**Background**

We make finishing equipment and sell it through dealers to joinery and metal-coating shops with one or two spray booths. These shops have good painters but no programmers. They need a six-axis painting robot arm that learns by hand: the painter leads the spray gun over a part once, and the robot repeats the path.

**Goals**

- Carry 4 kg at the tool face.
- Reach at least 1,900 mm from the turning axis to the wrist, and swing through at least 200°.
- Turn the gun at least 300° either way about each of the last two axes.
- Paint at 1 m/s and repeat the taught path within ±3 mm.
- Need no more than 50 N of hand force at the gun in slow teaching.
- Never let the arm fall when power or air fails, in teaching or playback.

**Constraints**

- 120 robots a year, used in two shifts.
- Ex-works price about €60,000; material and bought parts of the arm below €25,000.
- At most 450 kg without the control cabinet, which stands outside the booth.
- Three-phase 400 V, 2,850 W of rated motor power; compressed air at 7 bar.
- Booth of zone 2 and zone 22, with a painter inside during teaching. Overspray and thinner reach every outer surface.
- Floor fixing: eight M16 anchors on a 540 mm circle. Tool face: ISO 9409-1-31.5-4-M5.
- Booth hoses: paint 9.5 mm, atomising air 8 mm, trigger air and supply air 6 mm outside diameter.
- The maker has a general machine and fabrication shop with painting and assembly. Regular suppliers cover castings, mouldings, formed plastics, gears, heat treatment, electronics, pneumatics and drives.

The designer's answer:

**What the painter's hand can bear**

The 4 kg payload weighs 39 N. Left unbalanced, it would use most of the 50 N allowed, before the arm's own weight. So the arm must float, and its motors must not be dragged along by hand. At 1 m/s and 2 m radius the turret turns at 4.8 rpm; through a 180:1 reduction that is 860 rpm at a motor whose brake must also be held open.

Powered assistance from a force sensor would leave live drives beside the painter. I choose tooth clutches on all six axes, engaged by springs and released by air. Losing air reconnects the arm to braked motors.

**Keeping the motors off the arm**

One main drive weighs 13.1 kg and the three wrist drives 11.5 kg. Carried at the elbow, they would add 24.6 × 9.81 × 0.84 × sin 70° = 190 Nm at the shoulder. They therefore sit low in the turret.

A 220 mm crank and an 840 mm push rod lift the forearm as a parallelogram. Belts inside the arms drive the wrist. The upright is 840 mm between axes and the forearm 1,280 mm. With the upright leaning 70° and the forearm 10° below level, the wrist is 108 + 840 cos 20° + 1,280 cos 10° = 2,158 mm from the turning axis.

**Air instead of counterweights**

A 100 mm cylinder pulls on the shoulder wheel 58 mm from its axis. Its line passes through the axis when the upright is plumb, so its torque grows with the lean, as the load does. At an estimated 4.7 bar it pulls 3.46 kN and gives about 195 Nm at 70°. An 80 mm cylinder pushes on the elbow's wheel: 2.81 kN × 0.058 m = 163 Nm at most, at an estimated 5.6 bar.

Counterweights on 300 mm levers would weigh about 125 kg, which breaks the 450 kg limit and adds to the swinging mass. Springs cannot be reset with a regulator when the gun changes.

**Three strong axes within the price**

Compact robot reducers would save parts, but three of them press on the €25,000 aim. I use stock 60:1 right-angle gearboxes followed by 3:1 spur gears of module 3. Each 750 W motor gives 2.39 × 180 × 0.92, or about 395 Nm.

- **Turret:** the stop is sized for 105 J at 120°/s, which means about 48 kg m², as with the arm partly folded. At full reach with 4 kg I estimate 75 kg m²; the rated 330 Nm then reaches that speed in 75 × 2.09 / 330 = 0.48 s. A full-speed hit at that reach brings 75 × 2.09² / 2 = 164 J, more than the stop is sized for. A motor still pushing with its peak 400 Nm adds about 400 × 0.03 / 0.218 = 55 J while the 60 mm buffer gives by an estimated half. The stop would have to take 164 + 55 = 219 J, and this need is missed. Longer buffers of the same section do not cure it: each 60 mm leaves only 105 - 55 = 50 J for the arm, so 164 J would take 197 mm, which costs 36° on each side where the brief leaves 20°. A stiffer buffer or a damper that fits within those 20° has to be worked out before release, with the pin, block and screws that bear its force, and the hit is then to be tested. A four-point slewing ring carries the tilting load.
- **Shoulder:** 395 Nm holds the 195 Nm that the cylinder normally balances. The tooth force, 395 / 0.081 = 4.9 kN, passes through the wheel to a 30 mm shaft in two 6006 bearings.
- **Elbow:** the rated 330 Nm puts 330 / 0.22 = 1.5 kN into the rod when crank and rod are square, and twice that with the forearm 60° up, where they stand at 30°. The crank is milled from 7075.

At 120°/s on one axis its motor turns at 3,600 rpm, below the 5,000 limit. The elbow's motor also follows the shoulder, so the controller must hold the sum of those two speeds to 166°/s. Eccentric rings round the drives set the gear mesh, so the plates need no matched bores.

**A wrist driven from two arms away**

Each 200 W motor drives through 12:1, then 2:1, then a last 2.25:1 belt stage at the wrist: 54:1 in all. Placing that stage last leaves the long belts with 1/2.25 of the joint torque.

The gears couple the axes, so the pitch train carries 11 + 11 + 2 × 4 = 30 Nm at the ratings. It gives 0.64 × 54 × 0.88 = 30 Nm. A long belt then pulls 30 / 2.25 / 0.038 = 350 N; with 230 N of preload, its tight side bears 230 + 350 / 2 = 405 N of its 700 N rating. With about 1 Nm taken by the wrist's own weight, the rated 11 Nm holds 4 kg up to 10 / 39, or about 0.25 m, from axes 4 and 5; 4 Nm holds it 100 mm from axis 6. At 540°/s on one axis its motor turns at 4,860 rpm, below 6,000; in coupled moves the controller must limit the summed speed.

The wrist axle stands still, so the belt pull does not reverse in it at each turn.

**Steel below, aluminium above**

The mass limit leaves room for a plain steel base and turret: a 25 mm floor plate, a rolled column with a 15 mm wall and two 20 mm cheeks. Castings would need patterns and still need machining; at 120 a year, cut and welded plate is the better buy.

The upright is a 120 × 84 mm box of 6061 with 6 mm walls, because slewing twists it. Away from the belt windows, 400 Nm makes 400,000 / (2 × 8,780 × 4) = 5.7 MPa where one wall is milled to 4 mm. An open channel would be far softer. The stress at the windows, where the box is open, remains to be worked out. The forearm is welded from 3 and 4 mm 5052 sheet. Bearing seats in both arms are finished after welding or sit in screwed hubs.

The pinions and wheels of the main axes are hobbed. Their teeth need induction hardening, which isn't in the model yet. The two covers are formed from 4 mm static-dissipative polypropylene; laminating 240 covers by hand would cost more labour, and injection tools are too dear.

**Cables, hoses and the booth**

The cables of the turret's five motors rise through the slewing ring and lie in a loose turn and a half above the deck, which winds and opens with the turret. Paint and gun air stay outside the body, and follow the arm in a 36 mm conduit.

One turn of each of the last two axes winds up 2 × 2π × 60 = 754 mm of hose. The hoses therefore hang in a long free loop to the gun, held together by an antistatic wrap.

The covers have an open slot 90 mm wide for the upright, so they cannot be pressurised. Motors, encoders, valves and the power connector are instead bought as Ex 3G 3D. The teaching handle has intrinsically safe circuits and its own socket. The booth's airflow switch is in the stop circuit.

**Building it and getting back in**

Endless belts must be in place before the joints close. Three idlers share each sleeve; nine belts are looped over two such cartridges and drawn up the empty upright. The shoulder shaft then goes through. Jacks and wrist are belted on a trestle before the forearm is hooked over them.

The first drive drops out below with its pinion, behind a hatch. Eccentric rollers tighten the arm belts through removable covers. Replacing an upright belt means taking out both joint shafts; I accept that to keep uncut steel-corded belts.

**Check against the brief**

- Payload 4 kg: met by the drive ratings, with its centre within the distances above.
- Reach: met, 2,158 mm. Swing: met, 240°; the larger turret stop may take up to 40° of that.
- Gun turn: met by the joints, 360° each way, but not at every wrist angle: where the gun would meet the forearm, the controller must cut the turn short. The lay of real hoses is to be tested.
- Speed 1 m/s: met by the turret's gearing beyond 480 mm radius; combined paths are to be tested.
- Repeatability ±3 mm: to be tested with the gun and with the full 4 kg, and at risk. The encoders sit at the drives and do not see belt stretch, estimated at 1.8 mm at the nozzle with the gun and about 4 mm with the full 4 kg, which alone would miss the need. The controller must therefore correct this stretch in playback, for the set load and the arm's position; that correction has yet to be written. A correction that takes away only half of it leaves 4 / 2 = 2 mm, but play in the gears comes on top, 0.05 × 2,158 / 135 = 0.8 mm from the turret's mesh alone. The play of all axes has to be added up; the error that remains is to be tested.
- Hand force 50 N: at risk, and to be tested. The wrist has no balancer: with its clutches open, 4 kg at 0.25 m takes 11 / 0.25 = 44 N at the gun, which leaves 6 N for seal and belt friction. A balancer for the wrist must be designed.
- No fall: brakes, spring-engaged clutches and hose-burst valves provide for it; the brakes' torque must be specified, at the shoulder above 195 / 180 = 1.1 Nm; the drop before clutch teeth meet is to be tested.
- Two-shift duty: to be tested. The weld of the upright's shoulder hub is the place to watch; its fatigue, and the life of gears, belts and bearings, must be calculated first.
- Mass: met, 380 kg.
- Supply: met, 400 V and 3 × 750 + 3 × 200 = 2,850 W, with air at 7 bar.
- Zones 2 and 22: the bought electric parts are rated for them; the booth keeps to these zones only while the extraction runs. The junction board in its case has no rating; it and the complete robot are still to be assessed. Thinner and overspray on the outer surfaces: to be tested.
- Floor, tool and hose interfaces: met, with eight 18 mm holes on 540 mm, four M5 threads on 31.5 mm, and unions for 9.5, 8, 6 and 6 mm hose.
- Volume: the processes suit 120 a year. Price and parts cost: not costed; the parts list must be priced against the €25,000. Stock gearboxes, plate work and formed covers serve them.

The hose loop stands about 600 mm out from the arm's middle plane, and taught paths must leave it that room.

The model still has the turret stop sized for 105 J.

design.py (build123d, millimetres) builds the pieces and their assembly, and ends with product, the parts list, where each made piece names the folder of its shop programs. Its other words: bodies: what moves as one, the first standing still; joins: how the copies of a body hold; joints: a tree, each at 0 in the pose drawn; loops: pins that close a linkage; couples: gears, screws, belts and cables; followers: pushed along until they touch; cables: drawn only; order: each copy with the way it comes from, and how far; show: about six seconds of the product at work; stands: false if it is held, hung or bolted down; mounted: what a wall, door or bench holds; beside: lies by the product; pushed: stays until it is moved on; yearly: how many are made in a year; spec: the ratings, loads, sizes and flows of such a product; drives: what moves each axis; tools: tool points with their payload; tolerances: datums, sizes and fits that matter, by piece. Part 1 of 6:

FILE: design.py
"""Six-axis hand-taught spray painting robot: parallelogram arm, air balance, clutched drives, belt-driven wrist."""
from functools import cache
from math import acos, asin, atan2, cos, degrees, hypot, pi, radians, sin, sqrt, tan

from build123d import *


NEAR, FAR = -1, 1  # the robot's right and left side, along y
SIDES = (NEAR, FAR)
LEAD_IN = 0.5  # chamfer on the edges of turned pieces
TIGHT, PRESS, LIGHT_PRESS = 0.04, 0.02, 0.01  # interference of pins and bushes that only their fit holds, of shouldered seats, and of small bearings
SHRINK = 0.03  # interference of the pinions, H6 on s6, which go on warm
SLIP = 0.04  # play of pilots and sliding seats, taken off the shaft
WELD_PLAY = 0.15  # a side, in a slot that is welded
PITCH = {3: 0.5, 4: 0.7, 5: 0.8, 6: 1, 8: 1.25, 10: 1.5, 12: 1.75, 16: 1.5, 20: 1.5, 30: 1.5, 32: 1.5}
CLEAR = {3: 3.4, 4: 4.5, 5: 5.5, 6: 6.6, 8: 9, 10: 11, 12: 13.5}

SHOULDER_X, SHOULDER_Z = 108, 940
UPRIGHT, FOREARM, CRANK, NECK = 840, 1280, 220, 100  # between axes
FOREARM_TILT, NECK_TILT = 6.5, 24  # below level; behind plumb
TURRET_RANGE, SHOULDER_RANGE, ELBOW_UP, ELBOW_DOWN, PITCH_RANGE = 120, 70, 60, 45, 115
OVERRUN = 1.5  # from the end of a range to its buffer

# Base
FLOOR_D, FLOOR_T, FLOOR_HOLE, ANCHOR_CIRCLE, ANCHOR_HOLE = 600, 25, 370, 540, 18
COLUMN_D, COLUMN_T, COLUMN_TOP = 420, 15, 335
COLUMN_WINDOW_ARC, COLUMN_WINDOW_Z, ROLL_GAP = 36, (115, 205), 0.2  # the gap of a rolled seam in degrees
HATCH_WAY, HATCH_ARC, HATCH_Z, HATCH_LAP, HATCH_T = 130, 60, (75, 285), (6, 22), 3  # the lap in degrees and in height
FLANGE_D, FLANGE_T, CABLE_WAY, DECK_WAY = 465.6, 29, 64, 90
CABLE_TUBE, CABLE_TUBE_TOP, CABLE_TUBE_PORT = (56, 68), 441, (20, 378)  # bore and outside; the cross hole and its height
COIL_R, COIL_Z, COIL_PITCH = 72, 475, 22  # of the cables on the deck
GUARD_D, GUARD_T, GUARD_H, GUARD_SEAM, GUARD_SCREW_Z, GUARD_SCREW_STEP = 470, 2, 85, -98, 348, 31
STRAP_T, STRAP_ARC, STRAP_Z = 4, 20, (367, 416)
BOX_W, BOX_OUT, BOX_Z, BOX_T = 150, 335, (100, 332), 4
FRAME_T, FRAME_WINDOW, FRAME_HOLES = 12, [(226, 118, 6), (312, 118, 6), (312, 312, 6), (226, 312, 6)], ((210, 325), (115, 216, 317))
GASKET_T, BOX_GASKET_W, LID_WASHER = 3, 6, (4.3, 8, 2)  # each lid bears on thick washers and squeezes its foam by a third
BOX_BACK, BOX_BACK_T, ENTRY_Z, ENTRY_PITCH = 217, 6, 166, (36, 26)  # the gland wall and its three rows of three
POWER_GLAND, SIGNAL_GLAND, GLAND_PITCH = (16, 18, 21, 8), (12, 14, 19, 6), 1.5  # thread, spanner, height and cable; EN 62444
CONNECTOR_Y, CONNECTOR_Z, CONNECTOR_CUT, CONNECTOR_HOLES = -280, 190, (35, 112), (32, 130)  # size 24B bulkhead housing
CONNECTOR_FLANGE, CONNECTOR_GASKET = (43, 140), (1.2, 1)  # its gasket free and squeezed
APRON_Z, INLET_Y, INLET_Z, HANDLE_SOCKET_Y, HANDLE_SOCKET_HOLE = 33, -258, 81, -315, 16.2
UNION_AT = [(INLET_Y, INLET_Z), (-286, INLET_Z), (-281, 51), (-313, 51)]  # supply air, trigger air, atomising air, paint
SMALL_UNION, AIR_UNION, PAINT_UNION = (6, 14, 17, 21), (8, 16, 19, 24), (9.5, 20, 24, 29)  # hose, thread, spanner, length behind the hexagon
UNION_OUT, UNION_NUT = 14, 5
RING_D, RING_RACE, RING_OUTER_H, RING_INNER_Z, RING_TEETH_TOP = 410, 342, 40, (7, 57), 50  # slewing ring
RING_OUTER_CIRCLE, RING_INNER_CIRCLE, DOWEL = 384, 308, 8
DOWEL_L, DOWEL_SEAT, DOWEL_ROOM, DOWEL_SLOT = 24, 14, 12, (10, DOWEL + SLIP)  # ISO 2338; depth where it is pressed home and where it locates; a slot's length, and its width within 0.02
STOP_RADIUS, STOP_PIN, STOP_SEAT, BUFFER_WALL, BUFFER_L = 218, 20, 30, 10, 25
SLEW_STOP, SLEW_STOP_BEVEL, SLEW_STOP_SCREWS, SLEW_BUFFER, SLEW_BUFFER_FOOT = (20, 45), 18, 26, (22, 44, 60), 8
FLANGE_TOP = COLUMN_TOP + FLANGE_T

# Spur gearing of axes 1 to 3
MODULE, BACKLASH = 3, 0.025  # a gear's half of the 0.05 to which each mesh is set
MESH_THROW, SLEW_RING, ARM_RING, RING_LIP = 0.3, 98, 80, 3  # eccentric rings round the drives' pilots
RING_TEETH, SLEW_TEETH, WHEEL_TEETH, PINION_TEETH = 90, 30, 54, 18
PINION_W, PINION_BORE, PINION_RECESS, PINION_SEAT, PINION_HUB, PINION_KEY, PINION_KEY_Z = 28, 24, (35, 5), 51, (38, 18), (8, 7, 36), 55.5
WHEEL_Y, WHEEL_LAND, WHEEL_SPIGOT, WHEEL_BORE, WHEEL_CIRCLE = (42, 56, 58, 84), 104, 58, 42, 82  # y of spigot, land, teeth, outer face
WHEEL_DOWEL, SEAT_RELIEF = (10, 30), 0.3  # the relief keeps a second face from bearing
HUB_WEB_Y = WHEEL_Y[0] - SEAT_RELIEF
GEAR_GUARD_Y, GEAR_GUARD_GAP, GEAR_GUARD_WALL, GEAR_GUARD_EAR, GEAR_GUARD_BOLTS, HOOD_T = (58.5, 83.5), 2, 6, (212, 14), 198, 1.5
GEAR_GUARD_FOOT, GEAR_GUARD_DROP, GEAR_GUARD_SCREWS = 12, 156, 60
MAIN_RATIO, WRIST_RATIO = 60, 12  # of the gearboxes
MAIN_PILOT, MAIN_FLANGE, MAIN_HOLES, MAIN_CLUTCH_L, MAIN_CUBE = 70, (100, 124), (70, 106), 52, 90
WRIST_FLANGE, WRIST_HOLES, WRIST_PILOT, BELT_TAKE_UP = 84, 72, 60, 5
SLEW_OFFSET = MODULE * (RING_TEETH - SLEW_TEETH) / 2
PINION_Z = SHOULDER_Z - MODULE * (WHEEL_TEETH + PINION_TEETH) / 2

# Turret
DECK_Z, DECK_T, DECK_RECESS = FLANGE_TOP + RING_INNER_Z[1], 39, (20, 13)
DECK_TOP = DECK_Z + DECK_T
SKIRT_Y, SKIRT_T, SKIRT_Z, SKIRT_SEAM, DECK_GAP = 240, 2, (424, 500), 96, 1.6
SKIRT = [(162, -SKIRT_Y, 5), (318, 0, 330), (162, SKIRT_Y, 5), (-125, SKIRT_Y, 5), (-326, 0, 270), (-125, -SKIRT_Y, 5)]  # x, y, radius
LID_OPENING = [(158, -222, 5), (173, -208, 5), (183, 0), (173, 208, 5), (158, 222, 5), (-105, 222, 5), (-140, 160, 5), (-140, 40, 5), (-172, 25, 5), (-172, -25, 5), (-140, -40, 5), (-140, -160, 5), (-105, -222, 5)]
LID_ENTRIES, LID_ENTRY_D = [(198, -80), (210, -64), (198, 80)], 10  # clutch air, the gun's earth lead, supply air
SKIRT_SCREW_X, SKIRT_SCREW_Z = (76, -80, 0), (440, 486)
BOW_SCREW_ANGLE, BOW_SCREW_RUN = 21, 34  # round the skirt's bow, and on along its straight
LID_LUG = (16, 20, 6)
BRACKET_T, BRACKET_FOOT, BRACKET_HOLE, BRACKET_SLOT = 4, 36, 24, 4
SKIRT_BRACKET, COVER_BRACKET, COVER_BRACKET_Y, COVER_BRACKET_FEET = (30, 34), (152, 66), 128, (-62, 50)  # width, height
CHEEK_Y, CHEEK_T = 116, 20  # inner face
CHEEK = [(-95, DECK_TOP), (135, DECK_TOP), (135, 550, 30), (180, 620, 30), (184, 990, 30), (160, 1016, 30), (52, 1016, 24), (25, 930, 40), (43, 830), (43, 753, 15),
         (-192, 608, 10), (-246, 672, 20), (-279, 644, 20), (-233, 589, 30), (-95, 500, 20)]  # x, z, radius
CHEEK_SCREW_X, CHEEK_DOWEL_X, CHEEK_WINDOW = (-70, -10, 50, 110), (-40, 80), (72, 535, 84, 56)
LIFTING_X, GREASE_X = 120, -132
SHOULDER_BEARING = (30, 55, 13)  # 6006: bore, outside, width
SEAL, CAP_D, CAP_H, CAP_CIRCLE = (36, 47, 6), 86, 20, 72
RESERVOIR_AT, PANEL_AT, POST_AT, POST_D = (100, 615), (120, 700), (-160, 580), 16
CASE, CASE_WALL, CASE_BACK, CASE_SCREWS, CASE_ENTRY, CASE_SOCKET = (112, 112, 38), 4, 9, 100, 30, (8, 1)  # of the junction board; its sockets are M8 x 1
BOARD, BOARD_HOLES, BOARD_LIFT, SOCKETS, SOCKET_PITCH, SOCKET_Y = (96, 64, 1.6), (86, 54), 8, 7, 12.5, -14
CABINET_SOCKET = SOCKETS - 1  # the other sockets take the joint encoders
VALVE_BLOCK, VALVE_HOLES = (104, 90, 40), 84
CHEEK_OUT = CHEEK_Y + CHEEK_T

# Covers
COVER = [(-85, 455), (184, 455), (184, 565, -30), (297, 680, 260), (297, 900, 260), (205, 1047, 80), (-165, 1012, 180), (-298, 835, 230), (-298, 600, 90)]  # x, z, radius
COVER_RIM, COVER_BAND, COVER_PANEL = 45, 290, 281  # from the middle plane
COVER_WALL, COVER_DRAFT, COVER_EDGE, COVER_CREASE, COVER_GAP = 4, 3, 22, 10, 1
BAND_X, BAND_SLOPE, BAND_BLEND, FACET_ANGLE, FACET_BLEND, UNDERCUT_ANGLE = (26, 160), 35, 24, 38, 40, 51
FLUTES, FLUTE_X, FLUTE_Z, FLUTE_PITCH, FLUTE_R, FLUTE_DEPTH = 3, (-195, -5), 553, 140, 20, 4
NOTCH_Y, NOTCH_Z, NOTCH_R = {NEAR: 92, FAR: 85}, {NEAR: 1005, FAR: 890}, 5
NOTCH_X = {NEAR: -200, FAR: 20}  # rear ends; the conduit dips into the right notch when the upright leans back
COVER_SCREW_Y, COVER_SCREW_Z = (-64, 36, 64), 518  # along the bracket
WIDE_WASHER = (5.3, 15, 1.2)  # ISO 7093, M5
BUNDLE, BUNDLE_D, CABLE_TIE = {9.5: (-4, 0), 8: (4.8, 0), 6: (1, 5.9), 5: (1, -6.2)}, 17.5, (4.8, 1.3)  # where each line to the gun lies in a tie, by its diameter
TIE_AT = [((-124, -302, 848), (0.5, 0, 0.86)), ((-37, -298, 977), (0.68, 0.1, 0.72)), ((25, -275, 1032), (0.55, 0.6, 0.55)), ((78, -135, 1100), (0.3, 0.85, 0.45))]  # place and heading

# Balancers
BALANCE_ARM, BALANCE_REACH, BALANCE_WAY, BALANCE_Y = 58, 467, 220, 100
PIN_ANGLE = {NEAR: BALANCE_WAY, FAR: BALANCE_WAY + 85 - FOREARM_TILT}  # the shoulder's cylinder pulls, the elbow's pushes
WHEEL_TRAVEL = {NEAR: (SHOULDER_RANGE, SHOULDER_RANGE), FAR: (SHOULDER_RANGE, ELBOW_UP + FOREARM_TILT)}  # forward and down, back and up
EYE_L, EYE_NECK, EYE_COLLAR, EYE_STUD, EYE_HEAD, EYE_W, EYE_BUSH = 70, 12, (18, 3), (12, 18), 34, 16, 20
EYE_PIN, EYE_PIN_L, EYE_PIN_SEAT, PIN_ACCESS = 16, 40, 15, 25
BUFFER_ANGLE = OVERRUN + 2 * degrees(asin(((EYE_HEAD + STOP_PIN) / 2 + BUFFER_WALL) / (2 * BALANCE_ARM)))  # from the eye at the end of its travel
CYLINDER_BORE, STROKE, CYLINDER_SQUARE = {NEAR: 100, FAR: 80}, {NEAR: 100, FAR: 125}, {NEAR: 110, FAR: 94}  # ISO 15552
CYLINDER_LUG, CYLINDER_L, ROD_STANDOUT, CYLINDER_NOSE = {NEAR: 41, FAR: 36}, {NEAR: 238, FAR: 253}, {NEAR: 51, FAR: 46}, {NEAR: (55, 38), FAR: (45, 34)}
ANCHOR_PIN, ANCHOR_PIN_L, ANCHOR_THREAD, ANCHOR_W = 20, 30, (16, 2), 25  # for the spherical rear eye MP6

# Shoulder and elbow shafts
SHAFT, SPACER_D, SHAFT_HEAD, SHAFT_THREAD = 30, 36, (38, 6), 12
JOURNAL = SHAFT - 0.01  # ground g6
JOINT_BEARING, CRANK_BEARING, IDLER_BEARING, SMALL_BEARING = (30, 47, 9), (30, 47, 12), (35, 47, 10), (12, 28, 8)  # 6906, 32906, 3807, 6001
SLEEVE_D, ELBOW_SHIM = 39, 1.5

# Wrist belts, AT5 x 10
BELT_W, BELT_T, PULLEY_TEETH, MOTOR_TEETH, PULLEY_D, MOTOR_PULLEY_D = 10, 1, 48, 24, 75.15, 37
WRIST_TEETH, WRIST_PULLEY_D, WRIST_PULLEY_W = 54, 84.7, 12  # the last stage, from 24 teeth, lies at the wrist, so that the long belts run fast and lightly loaded
GROOVE_FLOOR, GROOVE_DEPTH, GROOVE_FLANK, GROOVE_TIP_R, GROOVE_ROOT_R = 2.7, 1.2, 25, 0.4, 1.3  # AT5, ISO 17396
IDLER_W, IDLER_PITCH, TRACK, IDLER_RIB = 23, 23.5, 5.5, (79, 0.8)
TRACK_Y = {"yaw": -IDLER_PITCH - TRACK, "pitch": TRACK, "roll": IDLER_PITCH + TRACK}  # motor and forearm belts
UPRIGHT_TRACK_Y = {"yaw": TRACK - IDLER_PITCH, "pitch": -TRACK, "roll": IDLER_PITCH - TRACK}
DRIVE_WAY, DRIVE_REACH = 248, {"yaw": 399.5, "pitch": 299.4, "roll": 399.5}  # belts of 980 and 780
DRIVE_SIDE = {"yaw": NEAR, "pitch": FAR, "roll": FAR}
ROLLER_D, ROLLER_RIM, ROLLER_W, ROLLER_LIP, ROLLER_BEARING_Z, ROLLER_BEARING = 60, 64, 12.2, 0.8, -2, (30, 42, 7)  # 6806
ROLLER_PIN, ROLLER_THROW, ECCENTRIC_HUB, ECCENTRIC_SCREW_Z, SNAP_WIRE, SNAP_GROOVE = 10, 8, (34, 15.5), 11, 2, (28, 1.1)  # DIN 7993 A30: the groove's bottom and radius
ROLLER_SET = (93, 93, 93, -49, -37, -49)  # each eccentric is turned for 230 N in its own belt; backed off, it leaves 2 to 4 mm of slack
UPRIGHT_ROLLER, HANGER_X, HANGER_Y, HANGER, HANGER_EYE, HANGER_SCREWS = (-20, 721), 144, 54, (40, 10, 85), (-11, -76), 26
JACK_BACK, SIDE_JACK_BACK, JACK_TRACK, SIDE_TRACK = 150.6, 216.2, 27, 41.5  # behind axis 4, for belts of 500 and 630; these belts from the middle plane
JACK_BEARING, JACK_COLLAR, JACK_FLANGE, JACK_PLAY = (15, 28, 7), (19, 22), (32, 42, 1.5), 0.1  # 6902; the collar's diameter and half length

# Upright, from the shoulder axis
TUBE_X, TUBE_Y, TUBE_WALL, TUBE_EDGE = 120, 84, 6, 3
TUBE_SEAT, TUBE_RELIEF = 40, 170  # y of the faces that are milled for the hub and beside the crank, and the latter's height
TUBE_FOOT, TUBE_HEAD, TUBE_END_FLAT, TUBE_CORNER = 58, 50, 60, 16  # beyond the axes
TUBE_FRONT = [(TUBE_END_FLAT / 2, -TUBE_FOOT, 30), (TUBE_X / 2 + 1, -TUBE_CORNER), (TUBE_X / 2 + 1, UPRIGHT + TUBE_CORNER), (TUBE_END_FLAT / 2, UPRIGHT + TUBE_HEAD, 30)]  # x, z, radius
TUBE_SIDE = TUBE_FRONT + [(-x, *rest) for x, *rest in TUBE_FRONT[::-1]]
TUBE_WINDOWS = [(-1, -2 * TUBE_FOOT, 54, 7), (1, -2 * TUBE_FOOT, 16, 7), (1, UPRIGHT - 143, UPRIGHT + 2 * TUBE_HEAD, 30)]  # for the belts: rear or front, from, to, corner radius
HUB_PILOT, COLLAR_PILOT, BOSS_PILOT, BOSS_D, BOSS_Y = 70, 50, 56, 66, 49.5
ACCESS_AT, ACCESS_PLATE, ACCESS_WINDOW, ACCESS_SCREWS = (28, 632), (50, 204, 3), (30, 100), 178
ACCESS_TOP_SCREWS = [(0, 60), *((way * 19, z) for way in SIDES for z in (66, 93))]
BACK_COVER, BACK_COVER_Z, BACK_COVER_SCREWS = (74, 650, 4), 440, (56, (-310, -50, 210, 315))
BACK_WINDOW = (64, 70, 708)  # width, height and place
STRIP, STRIP_Z, STRIP_PITCH = (30, 470, 4), 460, (16, 110)
UPRIGHT_CLAMP_X, UPRIGHT_CLAMP_Z = -8, (300, 500)

# Crank and push rod
CRANK_DEPTH, CRANK_W, CRANK_ARM_Y, CRANK_FORK, CRANK_POCKET = 38, 36, (41, 56), (16, 46), (178, 44, 16, 3)
FORK_RELIEF = (14, 24, 4)  # for the rod's jam nut: its start from the pin, width and depth
CRANK_HEEL, CRANK_FLANK = ((122, -8.5), (180, 19)), 150  # clears the upright and the cover
FOLD_RADIUS, FOLD_PIN, CRANK_TAIL = 100, 16, (108, 30)  # the stop between crank and upright
FOLD_ANGLE = ELBOW_UP + OVERRUN + degrees(asin(((CRANK_DEPTH + FOLD_PIN) / 2 + BUFFER_WALL) / FOLD_RADIUS))
TAIL_ANGLE = FOLD_ANGLE + ELBOW_DOWN + OVERRUN + degrees(asin(((CRANK_TAIL[1] + FOLD_PIN) / 2 + BUFFER_WALL) / FOLD_RADIUS))
ROD_T, ROD_HALF, ROD_LEG, ROD_STEM, ROD_KNEE, ROD_WAIST = 12, 137, 24, 34, 295, 590
ROD_WINDOWS = [[(-105, -309, 6), (-54, -435, 6), (54, -435, 6), (105, -309, 6)], [(-44, -459, 6), (0, -568, 8), (44, -459, 6)]]
ROD_BOSS_D, ROD_BOSS_Y, ROD_BEARING_Y = 38, 99, 105
SOCKET_D, SOCKET_TIP, SOCKET_Z, SOCKET_TAPER, SOCKET_SLOT = 38, 22, (39, 155), 36, 35  # from the lower pin
PIVOT_D, PIVOT_T, PIVOT_STUB, PIVOT_PILOT, PIVOT_CIRCLE, TIE_D, TIE_FLANGE = 56, 6, 26, 20, 43, 30, 10

# Forearm, from the elbow axis
FOREARM_Y, SIDE_T, SKIN_T = 72, 4, 3
HEEL_R, NOSE_R, SKIN_START, NOSE_SLOT, NOSE_RETURN = 69, 50, 160, (43, 62), 70
BOTTOM_START, RAIL, RAIL_START, RAIL_SCREW_X, RAIL_SCREW_Z = 158, (8, 15), 32, (42, 135, 320, 600, 880, 1100), -40
ELBOW_HUB_D, ELBOW_HUB_T, ELBOW_CAP, ELBOW_CIRCLE = 88, 12, (42, 5), 70
HOUSING_D, HOUSING_T, HOUSING_BOSS, HOUSING_CIRCLE, WRIST_CAP = 66, 8, 38, 54, (30, 3)
CONDUIT_D, CLAMP_LIFT, CLAMP_EAR, CLAMP_Y, CLAMP_X = 36, 24, 14, -20, (25, 268, 520, 745, 975)
FOREARM_IN = FOREARM_Y - SIDE_T
HEEL_Z = HEEL_R - NOSE_R
TOP_SLOPE = 2 * degrees(atan2(HEEL_Z, FOREARM))

# Wrist, from axis 4; the head's pieces from its centre
DRUM_D, DRUM_W, DRUM_FLAT = 98, 40, 45
DRUM_POCKET, DRUM_WEB, DRUM_WINDOW, DRUM_SCREWS, DRUM_DOWEL, DRUM_DOWEL_R = 56, 18, (50, 9.3, 32), (60, 30), (5, 16), 35
DRUM_BEARING, PULLEY_BEARING, NEEDLE_BEARING, NEEDLE_Y = (30, 42, 7), (15, 35, 11), (15, 21, 16), 19  # 6806, 6202, HK1516
AXLE, AXLE_Y, AXLE_SLEEVE, WRIST_KEY = 15, 74, 20, (4, 4, 12)
MITRE_MODULE, MITRE_BACKLASH, BIG_MITRE, SMALL_MITRE, MITRE_FACE, MITRE_HUB, MITRE_TOE, MITRE_WASHER = 1.5, 0.075, 28, 20, 6, (26, 33), 12, (3.2, 12, 1)
PITCH_STOP_ANGLE, PITCH_STOP_ARM, PITCH_STOP, PITCH_STOP_BACK, PITCH_STOP_SCREWS, PITCH_BUFFER = 118, 56, (20, 30), 90, (82, 10), (20, 15)
PITCH_PULLEY_Y, SIDE_PULLEY_HUB, SIDE_PULLEY_END, SIDE_PULLEY_HOLE, BELT_FLANGE = (17, 24, 33), 44, 59, 10, (60, 81, 1.5)  # y of the pitch pulley's spigot, shoulder and outer face
DRUM_BEARING_Y, PULLEY_BEARING_Y = PITCH_PULLEY_Y[2] - DRUM_BEARING[2], SIDE_PULLEY_END - PULLEY_BEARING[2]
FLANGE_SEAT, JACK_FLANGE_SEAT = BELT_FLANGE[0] + 0.09, JACK_FLANGE[0] + 0.07  # the belt flanges are pressed on
NECK_D, NECK_END, NECK_THREAD, NECK_BEARING, CLIP_GROOVE = 40, 64, 32, (17, 26, 5), 1.1
QUILL_TOP, QUILL_BORE, QUILL_PILOT, QUILL_CIRCLE, QUILL_FLANGE_T, QUILL_SCREW_Z = 23.5, 10, 22, 31, 4.5, 27
QUILL_HEX, QUILL_HEX_END, BOND_PLAY = 15, 30, 0.03  # across flats; the play is filled with retaining compound
SPINDLE, SPINDLE_END, SPINDLE_SEAT, SPINDLE_BEARING, FLAT = 8, 12.5, 25, (8, 16, 5), 1.2
HEAD_D, HEAD_BAND, HEAD_TOP, HEAD_FRONT, HEAD_BACK, HEAD_BORE, HEAD_FLOOR, HEAD_CIRCLE = 72, 70, 30, 21, 34, 44, 19, 51
HEAD_CAP_D, HEAD_CAP_T = 58, 5
HEAD_NOSE, FLANGE_SEAL = (40, 48.5), (20, 35, 7)  # the nose holds a DIN 3760 shaft seal
TOOL_BEARING, TOOL_BEARING_Z, TOOL_SHANK = (15, 32, 9), (19, 32), 10  # 6002
TOOL_D, TOOL_T, TOOL_FACE, TOOL_CIRCLE, TOOL_RECESS, TOOL_DOWEL = 40, 8, 57, 31.5, (20, 3), 5  # ISO 9409-1-31.5-4-M5
GUN_BRACKET_W, GUN_PILOT = 44, 12
GUN_BRACKET_T, GUN_DROP, GUN_STRUT, GUN_STRUT_ANGLE, GUN_SHELF, GUN_TILT, GUN_AT, GUN_SCREWS = 5, 32, 70, 28, 88, 10, 58, 36
LIGHTENING = (14, 18)  # holes in the strut: diameter, pitch
LOOP_REACH, LOOP_BOW, WRAP_D = 600, 100, 20  # the hoses' loop to the gun: its reach from the middle plane, the depth of its bow, and its spiral wrap
PEG, PEG_FOOT, PEG_HOLE, HANDLE, HANDLE_SLOT, GLAND = (12, 32), (54, 18, 6), 16, (34, 130), 5, 16
SWITCH_D, SWITCH_PITCH, SWITCHES = 10, 1, ((0, 82), (0, 64), (90, 46))  # angle and height of spray trigger, record button and enabling switch


# Places: a hole's or screw's z points out of the work

def polar(radius, angle, centre=(0, 0)):
    return centre[0] + radius * cos(radians(angle)), centre[1] + radius * sin(radians(angle))


def facing(x, y, z, way, turn=0):
    """A place whose z points along way times y, and whose x is raised by turn from the robot's x."""
    return Plane((x, y, z), x_dir=(cos(radians(turn)), 0, sin(radians(turn))), z_dir=(0, way, 0)).location


def circle_of(diameter, count, z=0, start=0):
    return [Pos(*polar(diameter / 2, start + 360 * k / count), z) for k in range(count)]


def corners_of(length, width, z=0):
    return [Pos(a * length / 2, b * width / 2, z) for a in SIDES for b in SIDES]


def radial(diameter, angle, z):
    return Rot(0, 0, angle) * Pos(diameter / 2, 0, z) * Rot(0, 90, 0)


def lifted(places, height):
    return [place * Pos(0, 0, height) for place in places]


FLIP = Rot(180, 0, 0)
SHOULDER_AT = (SHOULDER_X, SHOULDER_Z)
SHOULDER = Pos(SHOULDER_X, 0, SHOULDER_Z)
ELBOW = SHOULDER * Pos(0, 0, UPRIGHT) * Rot(0, FOREARM_TILT, 0)
UPPER_PIN = Pos((ELBOW * Pos(CRANK, 0, 0)).position)
LOWER_PIN = UPPER_PIN * Pos(0, 0, -UPRIGHT)
JACK, SIDE_JACK = (ELBOW * Pos(FOREARM - back, 0, 0) for back in (JACK_BACK, SIDE_JACK_BACK))
NOSE = ELBOW * Pos(FOREARM, 0, 0)
WRIST = Pos(NOSE.position) * Rot(0, NECK_TILT, 0)
DOWN_NECK = WRIST * FLIP
DRUM_FACES = [facing(0, 0, 0, side, 90 + 90 * side) for side in SIDES]
HEAD = WRIST * Plane((0, 0, -NECK), x_dir=(0, 1, 0), z_dir=(1, 0, 0)).location
TOOL = WRIST * facing(TOOL_FACE, 0, -NECK, NEAR)
GUN_KNEE = polar(GUN_STRUT, -GUN_STRUT_ANGLE, (0, -GUN_DROP))
GUN_PATH = [(0, GUN_BRACKET_W / 2), (0, -GUN_DROP, 12), (*GUN_KNEE, 12), polar(GUN_SHELF, -GUN_TILT, GUN_KNEE)]
SHELF = Pos(*GUN_KNEE) * Rot(0, 0, -GUN_TILT) * Pos(GUN_AT, GUN_BRACKET_T) * Rot(-90, 0, 0)
GUN = TOOL * SHELF
ANCHOR_AT = polar(BALANCE_REACH, BALANCE_WAY, SHOULDER_AT)
PIN_AT = {side: polar(BALANCE_ARM, PIN_ANGLE[side], SHOULDER_AT) for side in SIDES}
BUFFER_AT = {side: [polar(BALANCE_ARM, PIN_ANGLE[side] + way * (travel + BUFFER_ANGLE), SHOULDER_AT) for way, travel in zip(SIDES, WHEEL_TRAVEL[side])] for side in SIDES}
BALANCE_LINE = {side: Vector(PIN_AT[side][0] - ANCHOR_AT[0], 0, PIN_AT[side][1] - ANCHOR_AT[1]) for side in SIDES}
CYLINDER = {side: Plane((ANCHOR_AT[0], side * BALANCE_Y, ANCHOR_AT[1]), x_dir=(0, 1, 0), z_dir=BALANCE_LINE[side]).location for side in SIDES}
EYE = {side: CYLINDER[side] * Pos(0, 0, BALANCE_LINE[side].length) for side in SIDES}
DRIVE_AT = {axis: polar(reach, DRIVE_WAY, SHOULDER_AT) for axis, reach in DRIVE_REACH.items()}
WRIST_DRIVE = {axis: facing(x, DRIVE_SIDE[axis] * CHEEK_Y, z, -DRIVE_SIDE[axis], BALANCE_WAY - 90) for axis, (x, z) in DRIVE_AT.items()}
MOTOR_PULLEY = {axis: WRIST_DRIVE[axis] * Pos(0, 0, CHEEK_Y - abs(y)) * (FLIP if axis == "pitch" else Pos()) for axis, y in TRACK_Y.items()}
MAIN_DRIVE = [Pos(0, SLEW_OFFSET, COLUMN_TOP) * Rot(0, 0, -90), *(facing(SHOULDER_X, side * CHEEK_OUT, PINION_Z, -side, -90) for side in SIDES)]
MESH_RINGS = [Pos(MESH_THROW, SLEW_OFFSET, COLUMN_TOP), *(facing(SHOULDER_X + MESH_THROW, side * CHEEK_OUT, PINION_Z, -side) for side in SIDES)]
PINION_TURN = {side: 90 + 180 / PINION_TEETH + (270 - PIN_ANGLE[side]) * WHEEL_TEETH / PINION_TEETH for side in SIDES}
MAIN_SHAFT = [MAIN_DRIVE[0], *(facing(SHOULDER_X, side * CHEEK_OUT, PINION_Z, -side, PINION_TURN[side]) for side in SIDES)]
MAIN_SERVO = Pos(115, 0, -MAIN_CLUTCH_L - MAIN_CUBE / 2) * Rot(0, -90, 0)
WRIST_SERVOS = [place * Pos(0, 0, -58) * Rot(0, 0, turn) for place, turn in zip(WRIST_DRIVE.values(), (0, 90, 180))]
WHEEL = {side: SHOULDER * facing(0, 0, 0, side, PIN_ANGLE[side]) for side in SIDES}
WHEEL_DOWELS = circle_of(WHEEL_CIRCLE, 2, 0, 60)
GEAR_GUARDS = [SHOULDER * facing(0, 0, 0, side, 90 + 90 * side) for side in SIDES]
GEAR_GUARD_FEET = [Pos(way * GEAR_GUARD_SCREWS / 2, -GEAR_GUARD_DROP) for way in SIDES]
GEAR_GUARD_EARS = [Pos(way * GEAR_GUARD_BOLTS / 2, 0, sum(GEAR_GUARD_Y) / 2) * Rot(-90, 0, 0) for way in SIDES]
PANEL = {side: facing(PANEL_AT[0], side * CHEEK_OUT, PANEL_AT[1], side, turn) for side, turn in zip(SIDES, (0, -90))}
CASE_FIXING = [Pos(way * CASE_SCREWS / 2, -way * CASE_SCREWS / 2) for way in SIDES]
BOX_SIDE = {side: Plane((side * BOX_W / 2, 0, 0), x_dir=(0, -1, 0), z_dir=(-1, 0, 0)).location for side in SIDES}
CONNECTOR_PLATE = BOX_SIDE[NEAR] * Pos(0, 0, LID_WASHER[2])
CONNECTOR = Pos(-CONNECTOR_Y, CONNECTOR_Z, BOX_T)
GLAND_WALL = facing(0, BOX_BACK_T - BOX_BACK, 0, NEAR)
POWER_ENTRIES, SIGNAL_ENTRIES = ([Pos(column * ENTRY_PITCH[0], ENTRY_Z + row * ENTRY_PITCH[1], BOX_BACK_T) for column, row in spots]
                                 for spots in (((1, 1), (1, 0), (1, -1), (0, 1), (-1, 0), (-1, -1)), ((0, 0), (0, -1), (-1, 1))))
AIR_ENTRY = radial(COLUMN_D, -90, INLET_Z)
FRAME_SCREWS = [Pos(out, z) for out in FRAME_HOLES[0] for z in FRAME_HOLES[1]]
INLETS, UNIONS = [Pos(-y, z, BOX_T) for y, z in UNION_AT], (SMALL_UNION, SMALL_UNION, AIR_UNION, PAINT_UNION)
HANDLE_SOCKET = Pos(-HANDLE_SOCKET_Y, INLET_Z, BOX_T)
HATCH_SCREWS = [radial(COLUMN_D, HATCH_WAY + side * (HATCH_ARC + HATCH_LAP[0]) / 2, z) for side in SIDES for z in (*HATCH_Z, sum(HATCH_Z) / 2)]
GUARD_SCREWS = [radial(GUARD_D, GUARD_SEAM + k * GUARD_SCREW_STEP, GUARD_SCREW_Z) for k in range(1, 12)]
STRAP_SCREWS = [radial(GUARD_D, GUARD_SEAM - 4, z) for z in (STRAP_Z[0] + 9, STRAP_Z[1] - 9)]
RING_DOWELS, DECK_DOWELS = circle_of(RING_OUTER_CIRCLE, 2, 0, 15), circle_of(RING_INNER_CIRCLE, 2, 0, 18)
SLEW_STOP_HALF = STOP_RADIUS * tan(radians(SLEW_STOP_BEVEL / 2))
STOP_ANGLE = TURRET_RANGE + OVERRUN + degrees(asin((SLEW_BUFFER[2] - SLEW_STOP_HALF + STOP_PIN / 2) / STOP_RADIUS)) + SLEW_STOP_BEVEL
SLEW_STOPS = [Rot(0, 0, side * STOP_ANGLE) * Pos(STOP_RADIUS, 0, FLANGE_TOP) for side in SIDES]
SLEW_STOP_HOLES = [Pos(0, way * SLEW_STOP_SCREWS / 2) for way in SIDES]
SLEW_STOP_ENDS = [Pos(0, way * SLEW_STOP_HALF, SLEW_STOP[1] / 2) * Rot(0, 0, way * SLEW_STOP_BEVEL) * Rot(-90 * way, 0, 0) for way in SIDES]
SLEW_BUFFERS = [stop * end for stop, end in zip(SLEW_STOPS, SLEW_STOP_ENDS[::-1])]
FOLD_AT = polar(FOLD_RADIUS, FOLD_ANGLE)
FOLD_STOP = facing(FOLD_AT[0], 0, FOLD_AT[1], FAR)
PITCH_STOPS = [Pos(FOREARM, 0, 0) * turn for turn in (Rot(0, TOP_SLOPE, 0), FLIP)]
PITCH_STOP_SEAT = Rot(0, -PITCH_STOP_ANGLE, 0) * Pos(PITCH_STOP_ARM, 0, NECK_D / 2 + PITCH_BUFFER[1]) * FLIP
PITCH_STOP_HOLES = [Pos(-PITCH_STOP_SCREWS[0], way * PITCH_STOP_SCREWS[1] / 2, NOSE_R) for way in SIDES]
EARTH_STUD, DECK_EARTH, GREASE_POINT = Pos(-70, -40, 0), Pos(122, -50, DECK_TOP), Pos(GREASE_X, 0, DECK_TOP)
CHEEK_SCREWS = [Pos(x, side * (CHEEK_Y + CHEEK_T / 2), DECK_Z + DECK_RECESS[1]) * FLIP for side in SIDES for x in CHEEK_SCREW_X]
CHEEK_DOWELS = {side: [Pos(x, side * (CHEEK_Y + CHEEK_T / 2), DECK_TOP) for x in CHEEK_DOWEL_X] for side in SIDES}
SKIRT_LOW_SCREWS = [facing(SKIRT_SCREW_X[0], side * SKIRT_Y, SKIRT_SCREW_Z[0], side) for side in SIDES]
SKIRT_SCREWS = SKIRT_LOW_SCREWS + [facing(x, side * SKIRT_Y, SKIRT_SCREW_Z[1], side) for side in SIDES for x in SKIRT_SCREW_X]
BOW_R, BOW_ANGLE = SKIRT[1][2], degrees(atan2(SKIRT[1][0] - SKIRT[0][0], SKIRT_Y))
BOW_SCREWS = [Pos(SKIRT[1][0] - BOW_R / cos(radians(BOW_ANGLE)), 0) * radial(2 * BOW_R, side * angle, SKIRT_SCREW_Z[1]) * Pos(0, side * along)
              for side in SIDES for angle, along in ((BOW_SCREW_ANGLE, 0), (BOW_ANGLE, BOW_SCREW_RUN))]
SKIRT_BRACKETS = [Pos(x, side * (SKIRT_Y - SKIRT_T), DECK_TOP) * Rot(0, 0, -90 * side) for x in SKIRT_SCREW_X for side in SIDES]
COVER_BRACKETS = [Pos(COVER[1][0] - COVER_WALL - (COVER_BRACKET_Y - COVER_RIM) * tan(radians(COVER_DRAFT)), side * COVER_BRACKET_Y, DECK_TOP) * Rot(0, 0, 180 + side * COVER_DRAFT) for side in SIDES]
BRACKET_SCREWS = [place * Pos(BRACKET_HOLE, 0, 0) for place in SKIRT_BRACKETS] + [place * Pos(BRACKET_HOLE, y, 0) for place in COVER_BRACKETS for y in COVER_BRACKET_FEET]
COVER_SCREWS = {side: [*(place * Pos(-COVER_WALL, -side * y, COVER_SCREW_Z - DECK_TOP) * Rot(0, -90, 0) for y in COVER_SCREW_Y), facing(POST_AT[0], side * COVER_PANEL, POST_AT[1], side)]
                for side, place in zip(SIDES, COVER_BRACKETS)}
ACCESS = facing(ACCESS_AT[0], -TUBE_Y / 2, ACCESS_AT[1], NEAR)
ACCESS_HOLES = [Pos(0, way * ACCESS_SCREWS / 2) for way in SIDES] + [Pos(*spot) for spot in ACCESS_TOP_SCREWS]
BACK_WALL = Plane((-TUBE_X / 2, 0, BACK_COVER_Z), x_dir=(0, -1, 0), z_dir=(-1, 0, 0)).location
BACK_HOLES = [Pos(way * BACK_COVER_SCREWS[0] / 2, z) for z in BACK_COVER_SCREWS[1] for way in SIDES]
FRONT_WALL = Plane((TUBE_X / 2, 0, STRIP_Z), x_dir=(0, 1, 0), z_dir=(1, 0, 0)).location
STRIP_HOLES = [Pos(way * STRIP_PITCH[0] / 2, k * STRIP_PITCH[1]) for k in range(-2, 3) for way in SIDES]
FOREARM_TOP = Pos(0, 0, HEEL_Z) * Rot(0, TOP_SLOPE, 0) * Pos(0, 0, HEEL_R)
FOREARM_CLAMPS = [FOREARM_TOP * Pos(x, CLAMP_Y, 0) for x in CLAMP_X]
UPRIGHT_CLAMPS = [facing(UPRIGHT_CLAMP_X, -TUBE_Y / 2, z, NEAR, 90) for z in UPRIGHT_CLAMP_Z]
CLAMPS = [SHOULDER * place for place in UPRIGHT_CLAMPS] + [ELBOW * place for place in FOREARM_CLAMPS]
HANGERS = [FOREARM_TOP * Pos(HANGER_X, side * (HANGER_Y + HANGER[1] / 2), -SKIN_T) for side in SIDES]
HANGER_HOLES = circle_of(HANGER_SCREWS, 2)
FOREARM_ROLLER = tuple((FOREARM_TOP * Pos(HANGER_X + HANGER_EYE[0], 0, HANGER_EYE[1] - SKIN_T)).position)[::2]

ROLLER_PINS = [frame * Pos(x, 0, z) for frame, (x, z) in ((SHOULDER, UPRIGHT_ROLLER), (ELBOW, FOREARM_ROLLER))]
ROLLER_SEATS = [(pin, y, DRIVE_SIDE[axis]) for pin, tracks in zip(ROLLER_PINS, (UPRIGHT_TRACK_Y, TRACK_Y)) for axis, y in tracks.items()]
ROLLERS = [pin * facing(0, y, 0, side, turn) * Pos(ROLLER_THROW, 0, 0) for (pin, y, side), turn in zip(ROLLER_SEATS, ROLLER_SET)]
HANDLE_SWITCHES = [radial(HANDLE[0], angle, z) for angle, z in SWITCHES]
HANDLE_SCREW_Z = HANDLE[1] - HANDLE_SLOT + PEG_FOOT[2] - PEG_HOLE
SOCKET_X = [(k - (SOCKETS - 1) / 2) * SOCKET_PITCH for k in range(SOCKETS)]
CASE_ENTRIES = [Pos(x, -CASE[1] / 2, CASE_ENTRY) * Rot(90, 0, 0) for x in SOCKET_X]
TIES = [Plane(spot, x_dir=(heading[2], 0, -heading[0]), z_dir=heading).location for spot, heading in TIE_AT]
RISER_PITCH = 11
GRIPPED = [*((side * RISER_PITCH, (k - 1.5) * RISER_PITCH, d) for side, sizes in zip(SIDES, ((7, 4, 7, 7), (8, 6, 8, 6))) for k, d in enumerate(sizes)), (0, 22, 4), (22, 0, 6), (0, -22, 4)]  # x, y, diameter
FLAT_SIDE = facing(0, 0, 0, NEAR)  # pieces drawn in side view stand like this


# Sketches and features

STANDING, HANGING = (Align.CENTER, Align.CENTER, Align.MIN), (Align.CENTER, Align.CENTER, Align.MAX)


def outline(corners, inset=0):
    """A polygon, anticlockwise, of (x, y) or (x, y, radius), shrunk by inset; a hollow corner that is shrunk has a negative radius."""
    points = []
    for before, here, after in zip(corners[-1:] + corners[:-1], corners, corners[1:] + corners[:1]):
        u, v = (Vector(here[:2]) - Vector(before[:2])).normalized(), (Vector(after[:2]) - Vector(here[:2])).normalized()
        points.append(Vector(here[:2]) + Vector(-u.Y - v.Y, u.X + v.X) * (inset / (1 + u.dot(v))))
    with BuildSketch() as sketch:
        Polygon(*points, align=None)
        for point, corner in zip(points, corners):
            if len(corner) > 2:
                fillet(sketch.vertices().sort_by_distance(point)[0], abs(corner[2] - inset))
    return sketch.sketch


def half_section(outside, inside=None, edge=LEAD_IN):
    """What is revolved to a turned piece. outside, inside: z, diameter, z, diameter, ... z, with z rising; a pair of diameters is a cone. Square outer edges get a chamfer."""
    def chain(steps):
        ends = [(d if isinstance(d, tuple) else (d, d), z0, z1) for z0, d, z1 in zip(steps[::2], steps[1::2], steps[2::2])]
        points = [Vector(d / 2, z) for pair, z0, z1 in ends for d, z in zip(pair, (z0, z1))]
        return [p for p, q in zip(points, points[1:] + [None]) if q is None or p != q]

    corners, points = chain(outside) + chain(inside or (outside[0], 0, outside[-1]))[::-1], []
    for before, here, after in zip(corners[-1:] + corners[:-1], corners, corners[1:] + corners[:1]):
        u, v = (here - before).normalized(), (after - here).normalized()
        broken = edge and here.X > 0 and u.cross(v).Z > 0.999 and min((here - before).length, (after - here).length) > 2.4 * edge
        points += [here - u * edge, here + v * edge] if broken else [here]
    with BuildSketch(Plane.XZ) as sketch:
        Polygon(*points, align=None)
    return sketch.sketch


def wall_section(diameter, thickness, z, angle):
    """Of a rolled shell, at that angle round it."""
    return half_section((z[0], diameter, z[1]), (z[0], diameter - 2 * thickness, z[1]), 0).rotate(Axis.Z, angle)


def holes(places, diameter, depth):
    with Locations(*places):
        Cylinder(diameter / 2, depth, align=HANGING, mode=Mode.SUBTRACT)


def tapped(places, size, depth):
    """Blind threads; the core hole runs three pitches deeper."""
    holes(places, size, depth)
    holes(places, size - PITCH[size], depth + 3 * PITCH[size])


def countersunk(places, size, depth):
    """Holes for ISO 10642 screws."""
    holes(places, CLEAR[size], depth)
    with Locations(*places):
        Cone(CLEAR[size] / 2, 1.12 * size, 1.12 * size - CLEAR[size] / 2, align=HANGING, mode=Mode.SUBTRACT)


def slot_and_hole(slot, hole):
    """For a pair of dowels: the hole locates, and the slot, which points at it, only stops the turning."""
    mouth = Plane(slot.position, x_dir=hole.position - slot.position, z_dir=Plane(slot).z_dir)
    with BuildSketch(mouth) as walls:
        SlotOverall(*DOWEL_SLOT)
    with BuildSketch(mouth) as lead_in:
        SlotOverall(*(size + 2 * LEAD_IN for size in DOWEL_SLOT))
    extrude(walls.sketch, -DOWEL_ROOM, mode=Mode.SUBTRACT)
    extrude(lead_in.sketch, -LEAD_IN, taper=45, mode=Mode.SUBTRACT)
    holes([hole], DOWEL, DOWEL_ROOM)


def block(x, y, z, mode=Mode.ADD):
    """A box between the pairs x, y and z."""
    with Locations((sum(x) / 2, sum(y) / 2, sum(z) / 2)):
        Box(abs(x[1] - x[0]), abs(y[1] - y[0]), abs(z[1] - z[0]), mode=mode)


def key_seat(shaft, key, z):
    """The outline of a parallel key on the floor of its seat, on the +x side of a shaft."""
    with BuildSketch(Plane(key_place(shaft, key, z))) as sketch:
        SlotOverall(key[2], key[0])
    return sketch.sketch


def key_place(shaft, key, z):
    return radial(shaft - key[1] - 1, 0, z)


def keyway_top(shaft, key):
    return (shaft + key[1]) / 2 - 0.2


def half_tooth(radius, module, teeth, backlash):
    """Half the angle that an involute tooth of 20 degrees spans at that radius."""
    pitch, pressure = module * teeth / 2, radians(20)
    roll = acos(min(pitch * cos(pressure) / radius, 1))
    return degrees((pi * module / 2 - backlash) / (2 * pitch) + tan(pressure) - pressure - tan(roll) + roll)


@cache
def toothed(module, teeth, backlash=BACKLASH, tip=None, root=None):
    """A gear's outline, with a tooth on +x."""
    pitch = module * teeth / 2
    tip, root = tip or pitch + module, root or pitch - 1.25 * module
    start = max(root, pitch * cos(radians(20)))
    flank = [(r, half_tooth(r, module, teeth, backlash)) for r in (start, (start + tip) / 2, tip)]
    edges = []
    for k in range(teeth):
        middle = 360 * k / teeth
        rise, fall = ([polar(r, middle + way * half) for r, half in flank] for way in SIDES)
        feet = [polar(root, angle) for angle in (middle - flank[0][1], middle + flank[0][1], middle + 360 / teeth - flank[0][1])]
        edges += [Edge.make_three_point_arc(*rise), Edge.make_line(rise[2], fall[2]), Edge.make_three_point_arc(*fall[::-1]), Edge.make_line(feet[1], feet[2])]
        if start > root:
            edges += [Edge.make_line(feet[0], rise[0]), Edge.make_line(fall[0], feet[1])]
    return Face(Wire(edges))


def tooth_gaps(module, teeth, z):
    """What the hob takes from a blank, drawn at height z."""
    tip = module * (teeth / 2 + 1)
    with BuildSketch(Plane.XY.offset(z)) as sketch:
        Circle(tip + module)
        add(toothed(module, teeth, BACKLASH, tip + 0.1), mode=Mode.SUBTRACT)
    return sketch.sketch


def groove_corners(diameter, beyond):
    """Of the AT5 groove on +x, with its flanks drawn on beyond the pulley's tips."""
    floor = diameter / 2 - GROOVE_DEPTH
    flank = [(diameter / 2 + beyond, GROOVE_FLOOR / 2 + (GROOVE_DEPTH + beyond) * tan(radians(GROOVE_FLANK))), (floor, GROOVE_FLOOR / 2)]
    return flank + [(x, -y) for x, y in flank[::-1]]


def belt_grooves(z, teeth=PULLEY_TEETH, diameter=PULLEY_D):
    # Drawn without the radii at tip and root that the cutter gives them
    with BuildSketch(Plane.XY.offset(z)) as sketch:
        with PolarLocations(0, teeth):
            Polygon(*groove_corners(diameter, 0.3), align=None)
    return sketch.sketch


def wrapped_round(wheels, grow):
    """The area inside a line drawn anticlockwise round wheels (x, y, radius); one with a negative radius presses on it from outside."""
    runs = []
    for (x0, y0, r0), (x1, y1, r1) in zip(wheels, wheels[1:] + wheels[:1]):
        normal = degrees(atan2(y1 - y0, x1 - x0) - acos((r0 - r1) / hypot(x1 - x0, y1 - y0)))
        runs.append((polar(r0 + grow, normal, (x0, y0)), polar(r1 + grow, normal, (x1, y1))))
    with BuildSketch() as sketch:
        with BuildLine():
            for (start, end), (onward, _) in zip(runs, runs[1:] + runs[:1]):
                TangentArc(end, onward, tangent=Line(start, end) % 1)
        make_face()
    return sketch.sketch


# Base

def make_floor_plate():
    with BuildPart() as plate:
        Cylinder(FLOOR_D / 2, FLOOR_T, align=STANDING)
        holes([Pos(0, 0, FLOOR_T)], FLOOR_HOLE, FLOOR_T)
        holes(circle_of(ANCHOR_CIRCLE, 8, FLOOR_T, 22.5), ANCHOR_HOLE, FLOOR_T)  # for M16 anchors
    return plate.part


def make_column():
    """Rolled plate with its welded seam at the back."""
    with BuildPart() as column:
        revolve(wall_section(COLUMN_D, COLUMN_T, (FLOOR_T, COLUMN_TOP), 180 + ROLL_GAP / 2), Axis.Z, 360 - ROLL_GAP)
        for middle, arc, z in ((-90, COLUMN_WINDOW_ARC, COLUMN_WINDOW_Z), (HATCH_WAY, HATCH_ARC, HATCH_Z)):
            revolve(wall_section(COLUMN_D + 2, COLUMN_T + 2, z, middle - arc / 2), Axis.Z, arc, mode=Mode.SUBTRACT)
        fillet(column.edges().filter_by(lambda e: abs(e.length - COLUMN_T) < 0.1).filter_by_position(Axis.Z, FLOOR_T + 1, COLUMN_TOP - 1), 12)
        holes(lifted(HATCH_SCREWS, 1), 5, COLUMN_T + 2)
        holes(lifted([AIR_ENTRY], 1), SIGNAL_GLAND[0], COLUMN_T + 2)
    return column.part


def make_hatch_cover():
    """Behind it lie the first drive and the earth screw."""
    arc, (low, high) = HATCH_ARC + 2 * HATCH_LAP[0], HATCH_Z
    with BuildPart() as hatch:
        revolve(wall_section(COLUMN_D + 2 * HATCH_T, HATCH_T, (low - HATCH_LAP[1], high + HATCH_LAP[1]), HATCH_WAY - arc / 2), Axis.Z, arc)
        holes(lifted(HATCH_SCREWS, HATCH_T + 1), CLEAR[6], HATCH_T + 2)
    return hatch.part


def make_base_flange():
    with BuildPart() as flange:
        with Locations((0, 0, COLUMN_TOP)):
            Cylinder(FLANGE_D / 2, FLANGE_T, align=STANDING)
        holes([Pos(0, 0, FLANGE_TOP)], CABLE_WAY, FLANGE_T)
        holes([MESH_RINGS[0] * FLIP], SLEW_RING, FLANGE_T)  # the first drive comes out downward with its pinion
        holes([MESH_RINGS[0] * FLIP], SLEW_RING + 2 * RING_LIP, RING_LIP)
        holes([MAIN_DRIVE[0] * place for place in corners_of(*MAIN_HOLES, FLANGE_T)], 8, FLANGE_T)
        tapped(circle_of(RING_OUTER_CIRCLE, 12, FLANGE_TOP), 12, 19)
        slot_and_hole(*lifted(RING_DOWELS, FLANGE_TOP))
        tapped([stop * place for stop in SLEW_STOPS for place in SLEW_STOP_HOLES], 10, 18)
        holes([EARTH_STUD * Pos(0, 0, FLANGE_TOP)], 6, FLANGE_T)
        tapped(lifted(GUARD_SCREWS, -GUARD_T), 5, 11)
    return flange.part


def make_cable_tube():
    """Stands still in the middle of axis 1, and leads the cables past the pinion and through the deck."""
    (bore, outside), (port, z) = CABLE_TUBE, CABLE_TUBE_PORT
    with BuildPart() as tube:
        revolve(half_section((COLUMN_TOP, CABLE_WAY + TIGHT, FLANGE_TOP, outside, CABLE_TUBE_TOP), (COLUMN_TOP, bore, CABLE_TUBE_TOP), 1))
        holes([radial(outside, 90, z)], port, outside)  # for the first encoder's lead and the earth lead
    return tube.part


def make_slew_stop():
    """Backs a buffer of axis 1; tapped at both ends, for either side."""
    with BuildPart() as stop:
        Box(SLEW_STOP[0], 3 * SLEW_STOP_HALF, SLEW_STOP[1], align=STANDING)
        for end in SLEW_STOP_ENDS:
            split(bisect_by=Plane(end), keep=Keep.BOTTOM)
        holes(lifted(SLEW_STOP_HOLES, SLEW_STOP[1]), CLEAR[10], SLEW_STOP[1])
        tapped(SLEW_STOP_ENDS, 6, 10)
    return stop.part


def make_guard_ring():
    top = COLUMN_TOP + GUARD_H
    with BuildPart() as ring:
        revolve(wall_section(GUARD_D, GUARD_T, (COLUMN_TOP, top), GUARD_SEAM + ROLL_GAP / 2), Axis.Z, 360 - ROLL_GAP)
        holes(lifted(GUARD_SCREWS, 1), CLEAR[5], GUARD_T + 2)
        holes(lifted(STRAP_SCREWS, 1), CLEAR[4], GUARD_T + 2)
    return ring.part


def make_guard_strap():
    outside = GUARD_D - 2 * GUARD_T
    with BuildPart() as strap:
        revolve(wall_section(outside, STRAP_T, STRAP_Z, GUARD_SEAM - STRAP_ARC / 2), Axis.Z, STRAP_ARC)
        holes(STRAP_SCREWS, 4, GUARD_T + STRAP_T + 1)
    return strap.part


HOOD_PATH = [(COLUMN_D / 2 - 20, BOX_Z[0]), (BOX_OUT, BOX_Z[0], 2 * BOX_T), (BOX_OUT, BOX_Z[1], 2 * BOX_T), (COLUMN_D / 2 - 20, BOX_Z[1])]
HOOD = [(0, BOX_Z[0]), *HOOD_PATH[1:3], (0, BOX_Z[1])]


def make_box_hood():
    """Bottom, front and top of the connector box, whose seams are welded tight all round for IP65; x runs out from the column and y up."""
    with BuildPart() as hood:
        extrude(outline(HOOD), BOX_W / 2, both=True)
        extrude(outline(HOOD, BOX_T), BOX_W / 2, both=True, mode=Mode.SUBTRACT)
        Cylinder(COLUMN_D / 2, 2 * COLUMN_TOP, rotation=(90, 0, 90), mode=Mode.SUBTRACT)
    return hood.part


def make_box_side(thickness=BOX_T):
    with BuildPart() as side:
        extrude(outline(HOOD, BOX_T), thickness)
        split(bisect_by=Plane.YZ.offset(sqrt((COLUMN_D / 2) ** 2 - (BOX_W / 2 - thickness) ** 2)))
    return side.part


def make_box_frame():
    with BuildPart() as frame:
        add(make_box_side(FRAME_T))
        extrude(outline(FRAME_WINDOW), FRAME_T, mode=Mode.SUBTRACT)
        tapped(lifted(FRAME_SCREWS, FRAME_T), 4, 7.5)
    return frame.part


def make_box_back():
    """Shuts the box off from the column; each cable leaves it through a gland."""
    with BuildPart() as back:
        block((FRAME_T - BOX_W / 2, BOX_W / 2 - BOX_T), (BOX_Z[0] + BOX_T, BOX_Z[1] - BOX_T), (0, BOX_BACK_T))
        holes(POWER_ENTRIES, POWER_GLAND[0], BOX_BACK_T)
        holes(SIGNAL_ENTRIES, SIGNAL_GLAND[0], BOX_BACK_T)
    return back.part


def make_box_gasket():
    """Passes inside the plate's screws and their washers."""
    with BuildPart() as gasket:
        extrude(outline(FRAME_WINDOW, -BOX_GASKET_W), GASKET_T)
        extrude(outline(FRAME_WINDOW), GASKET_T, mode=Mode.SUBTRACT)
    return gasket.part
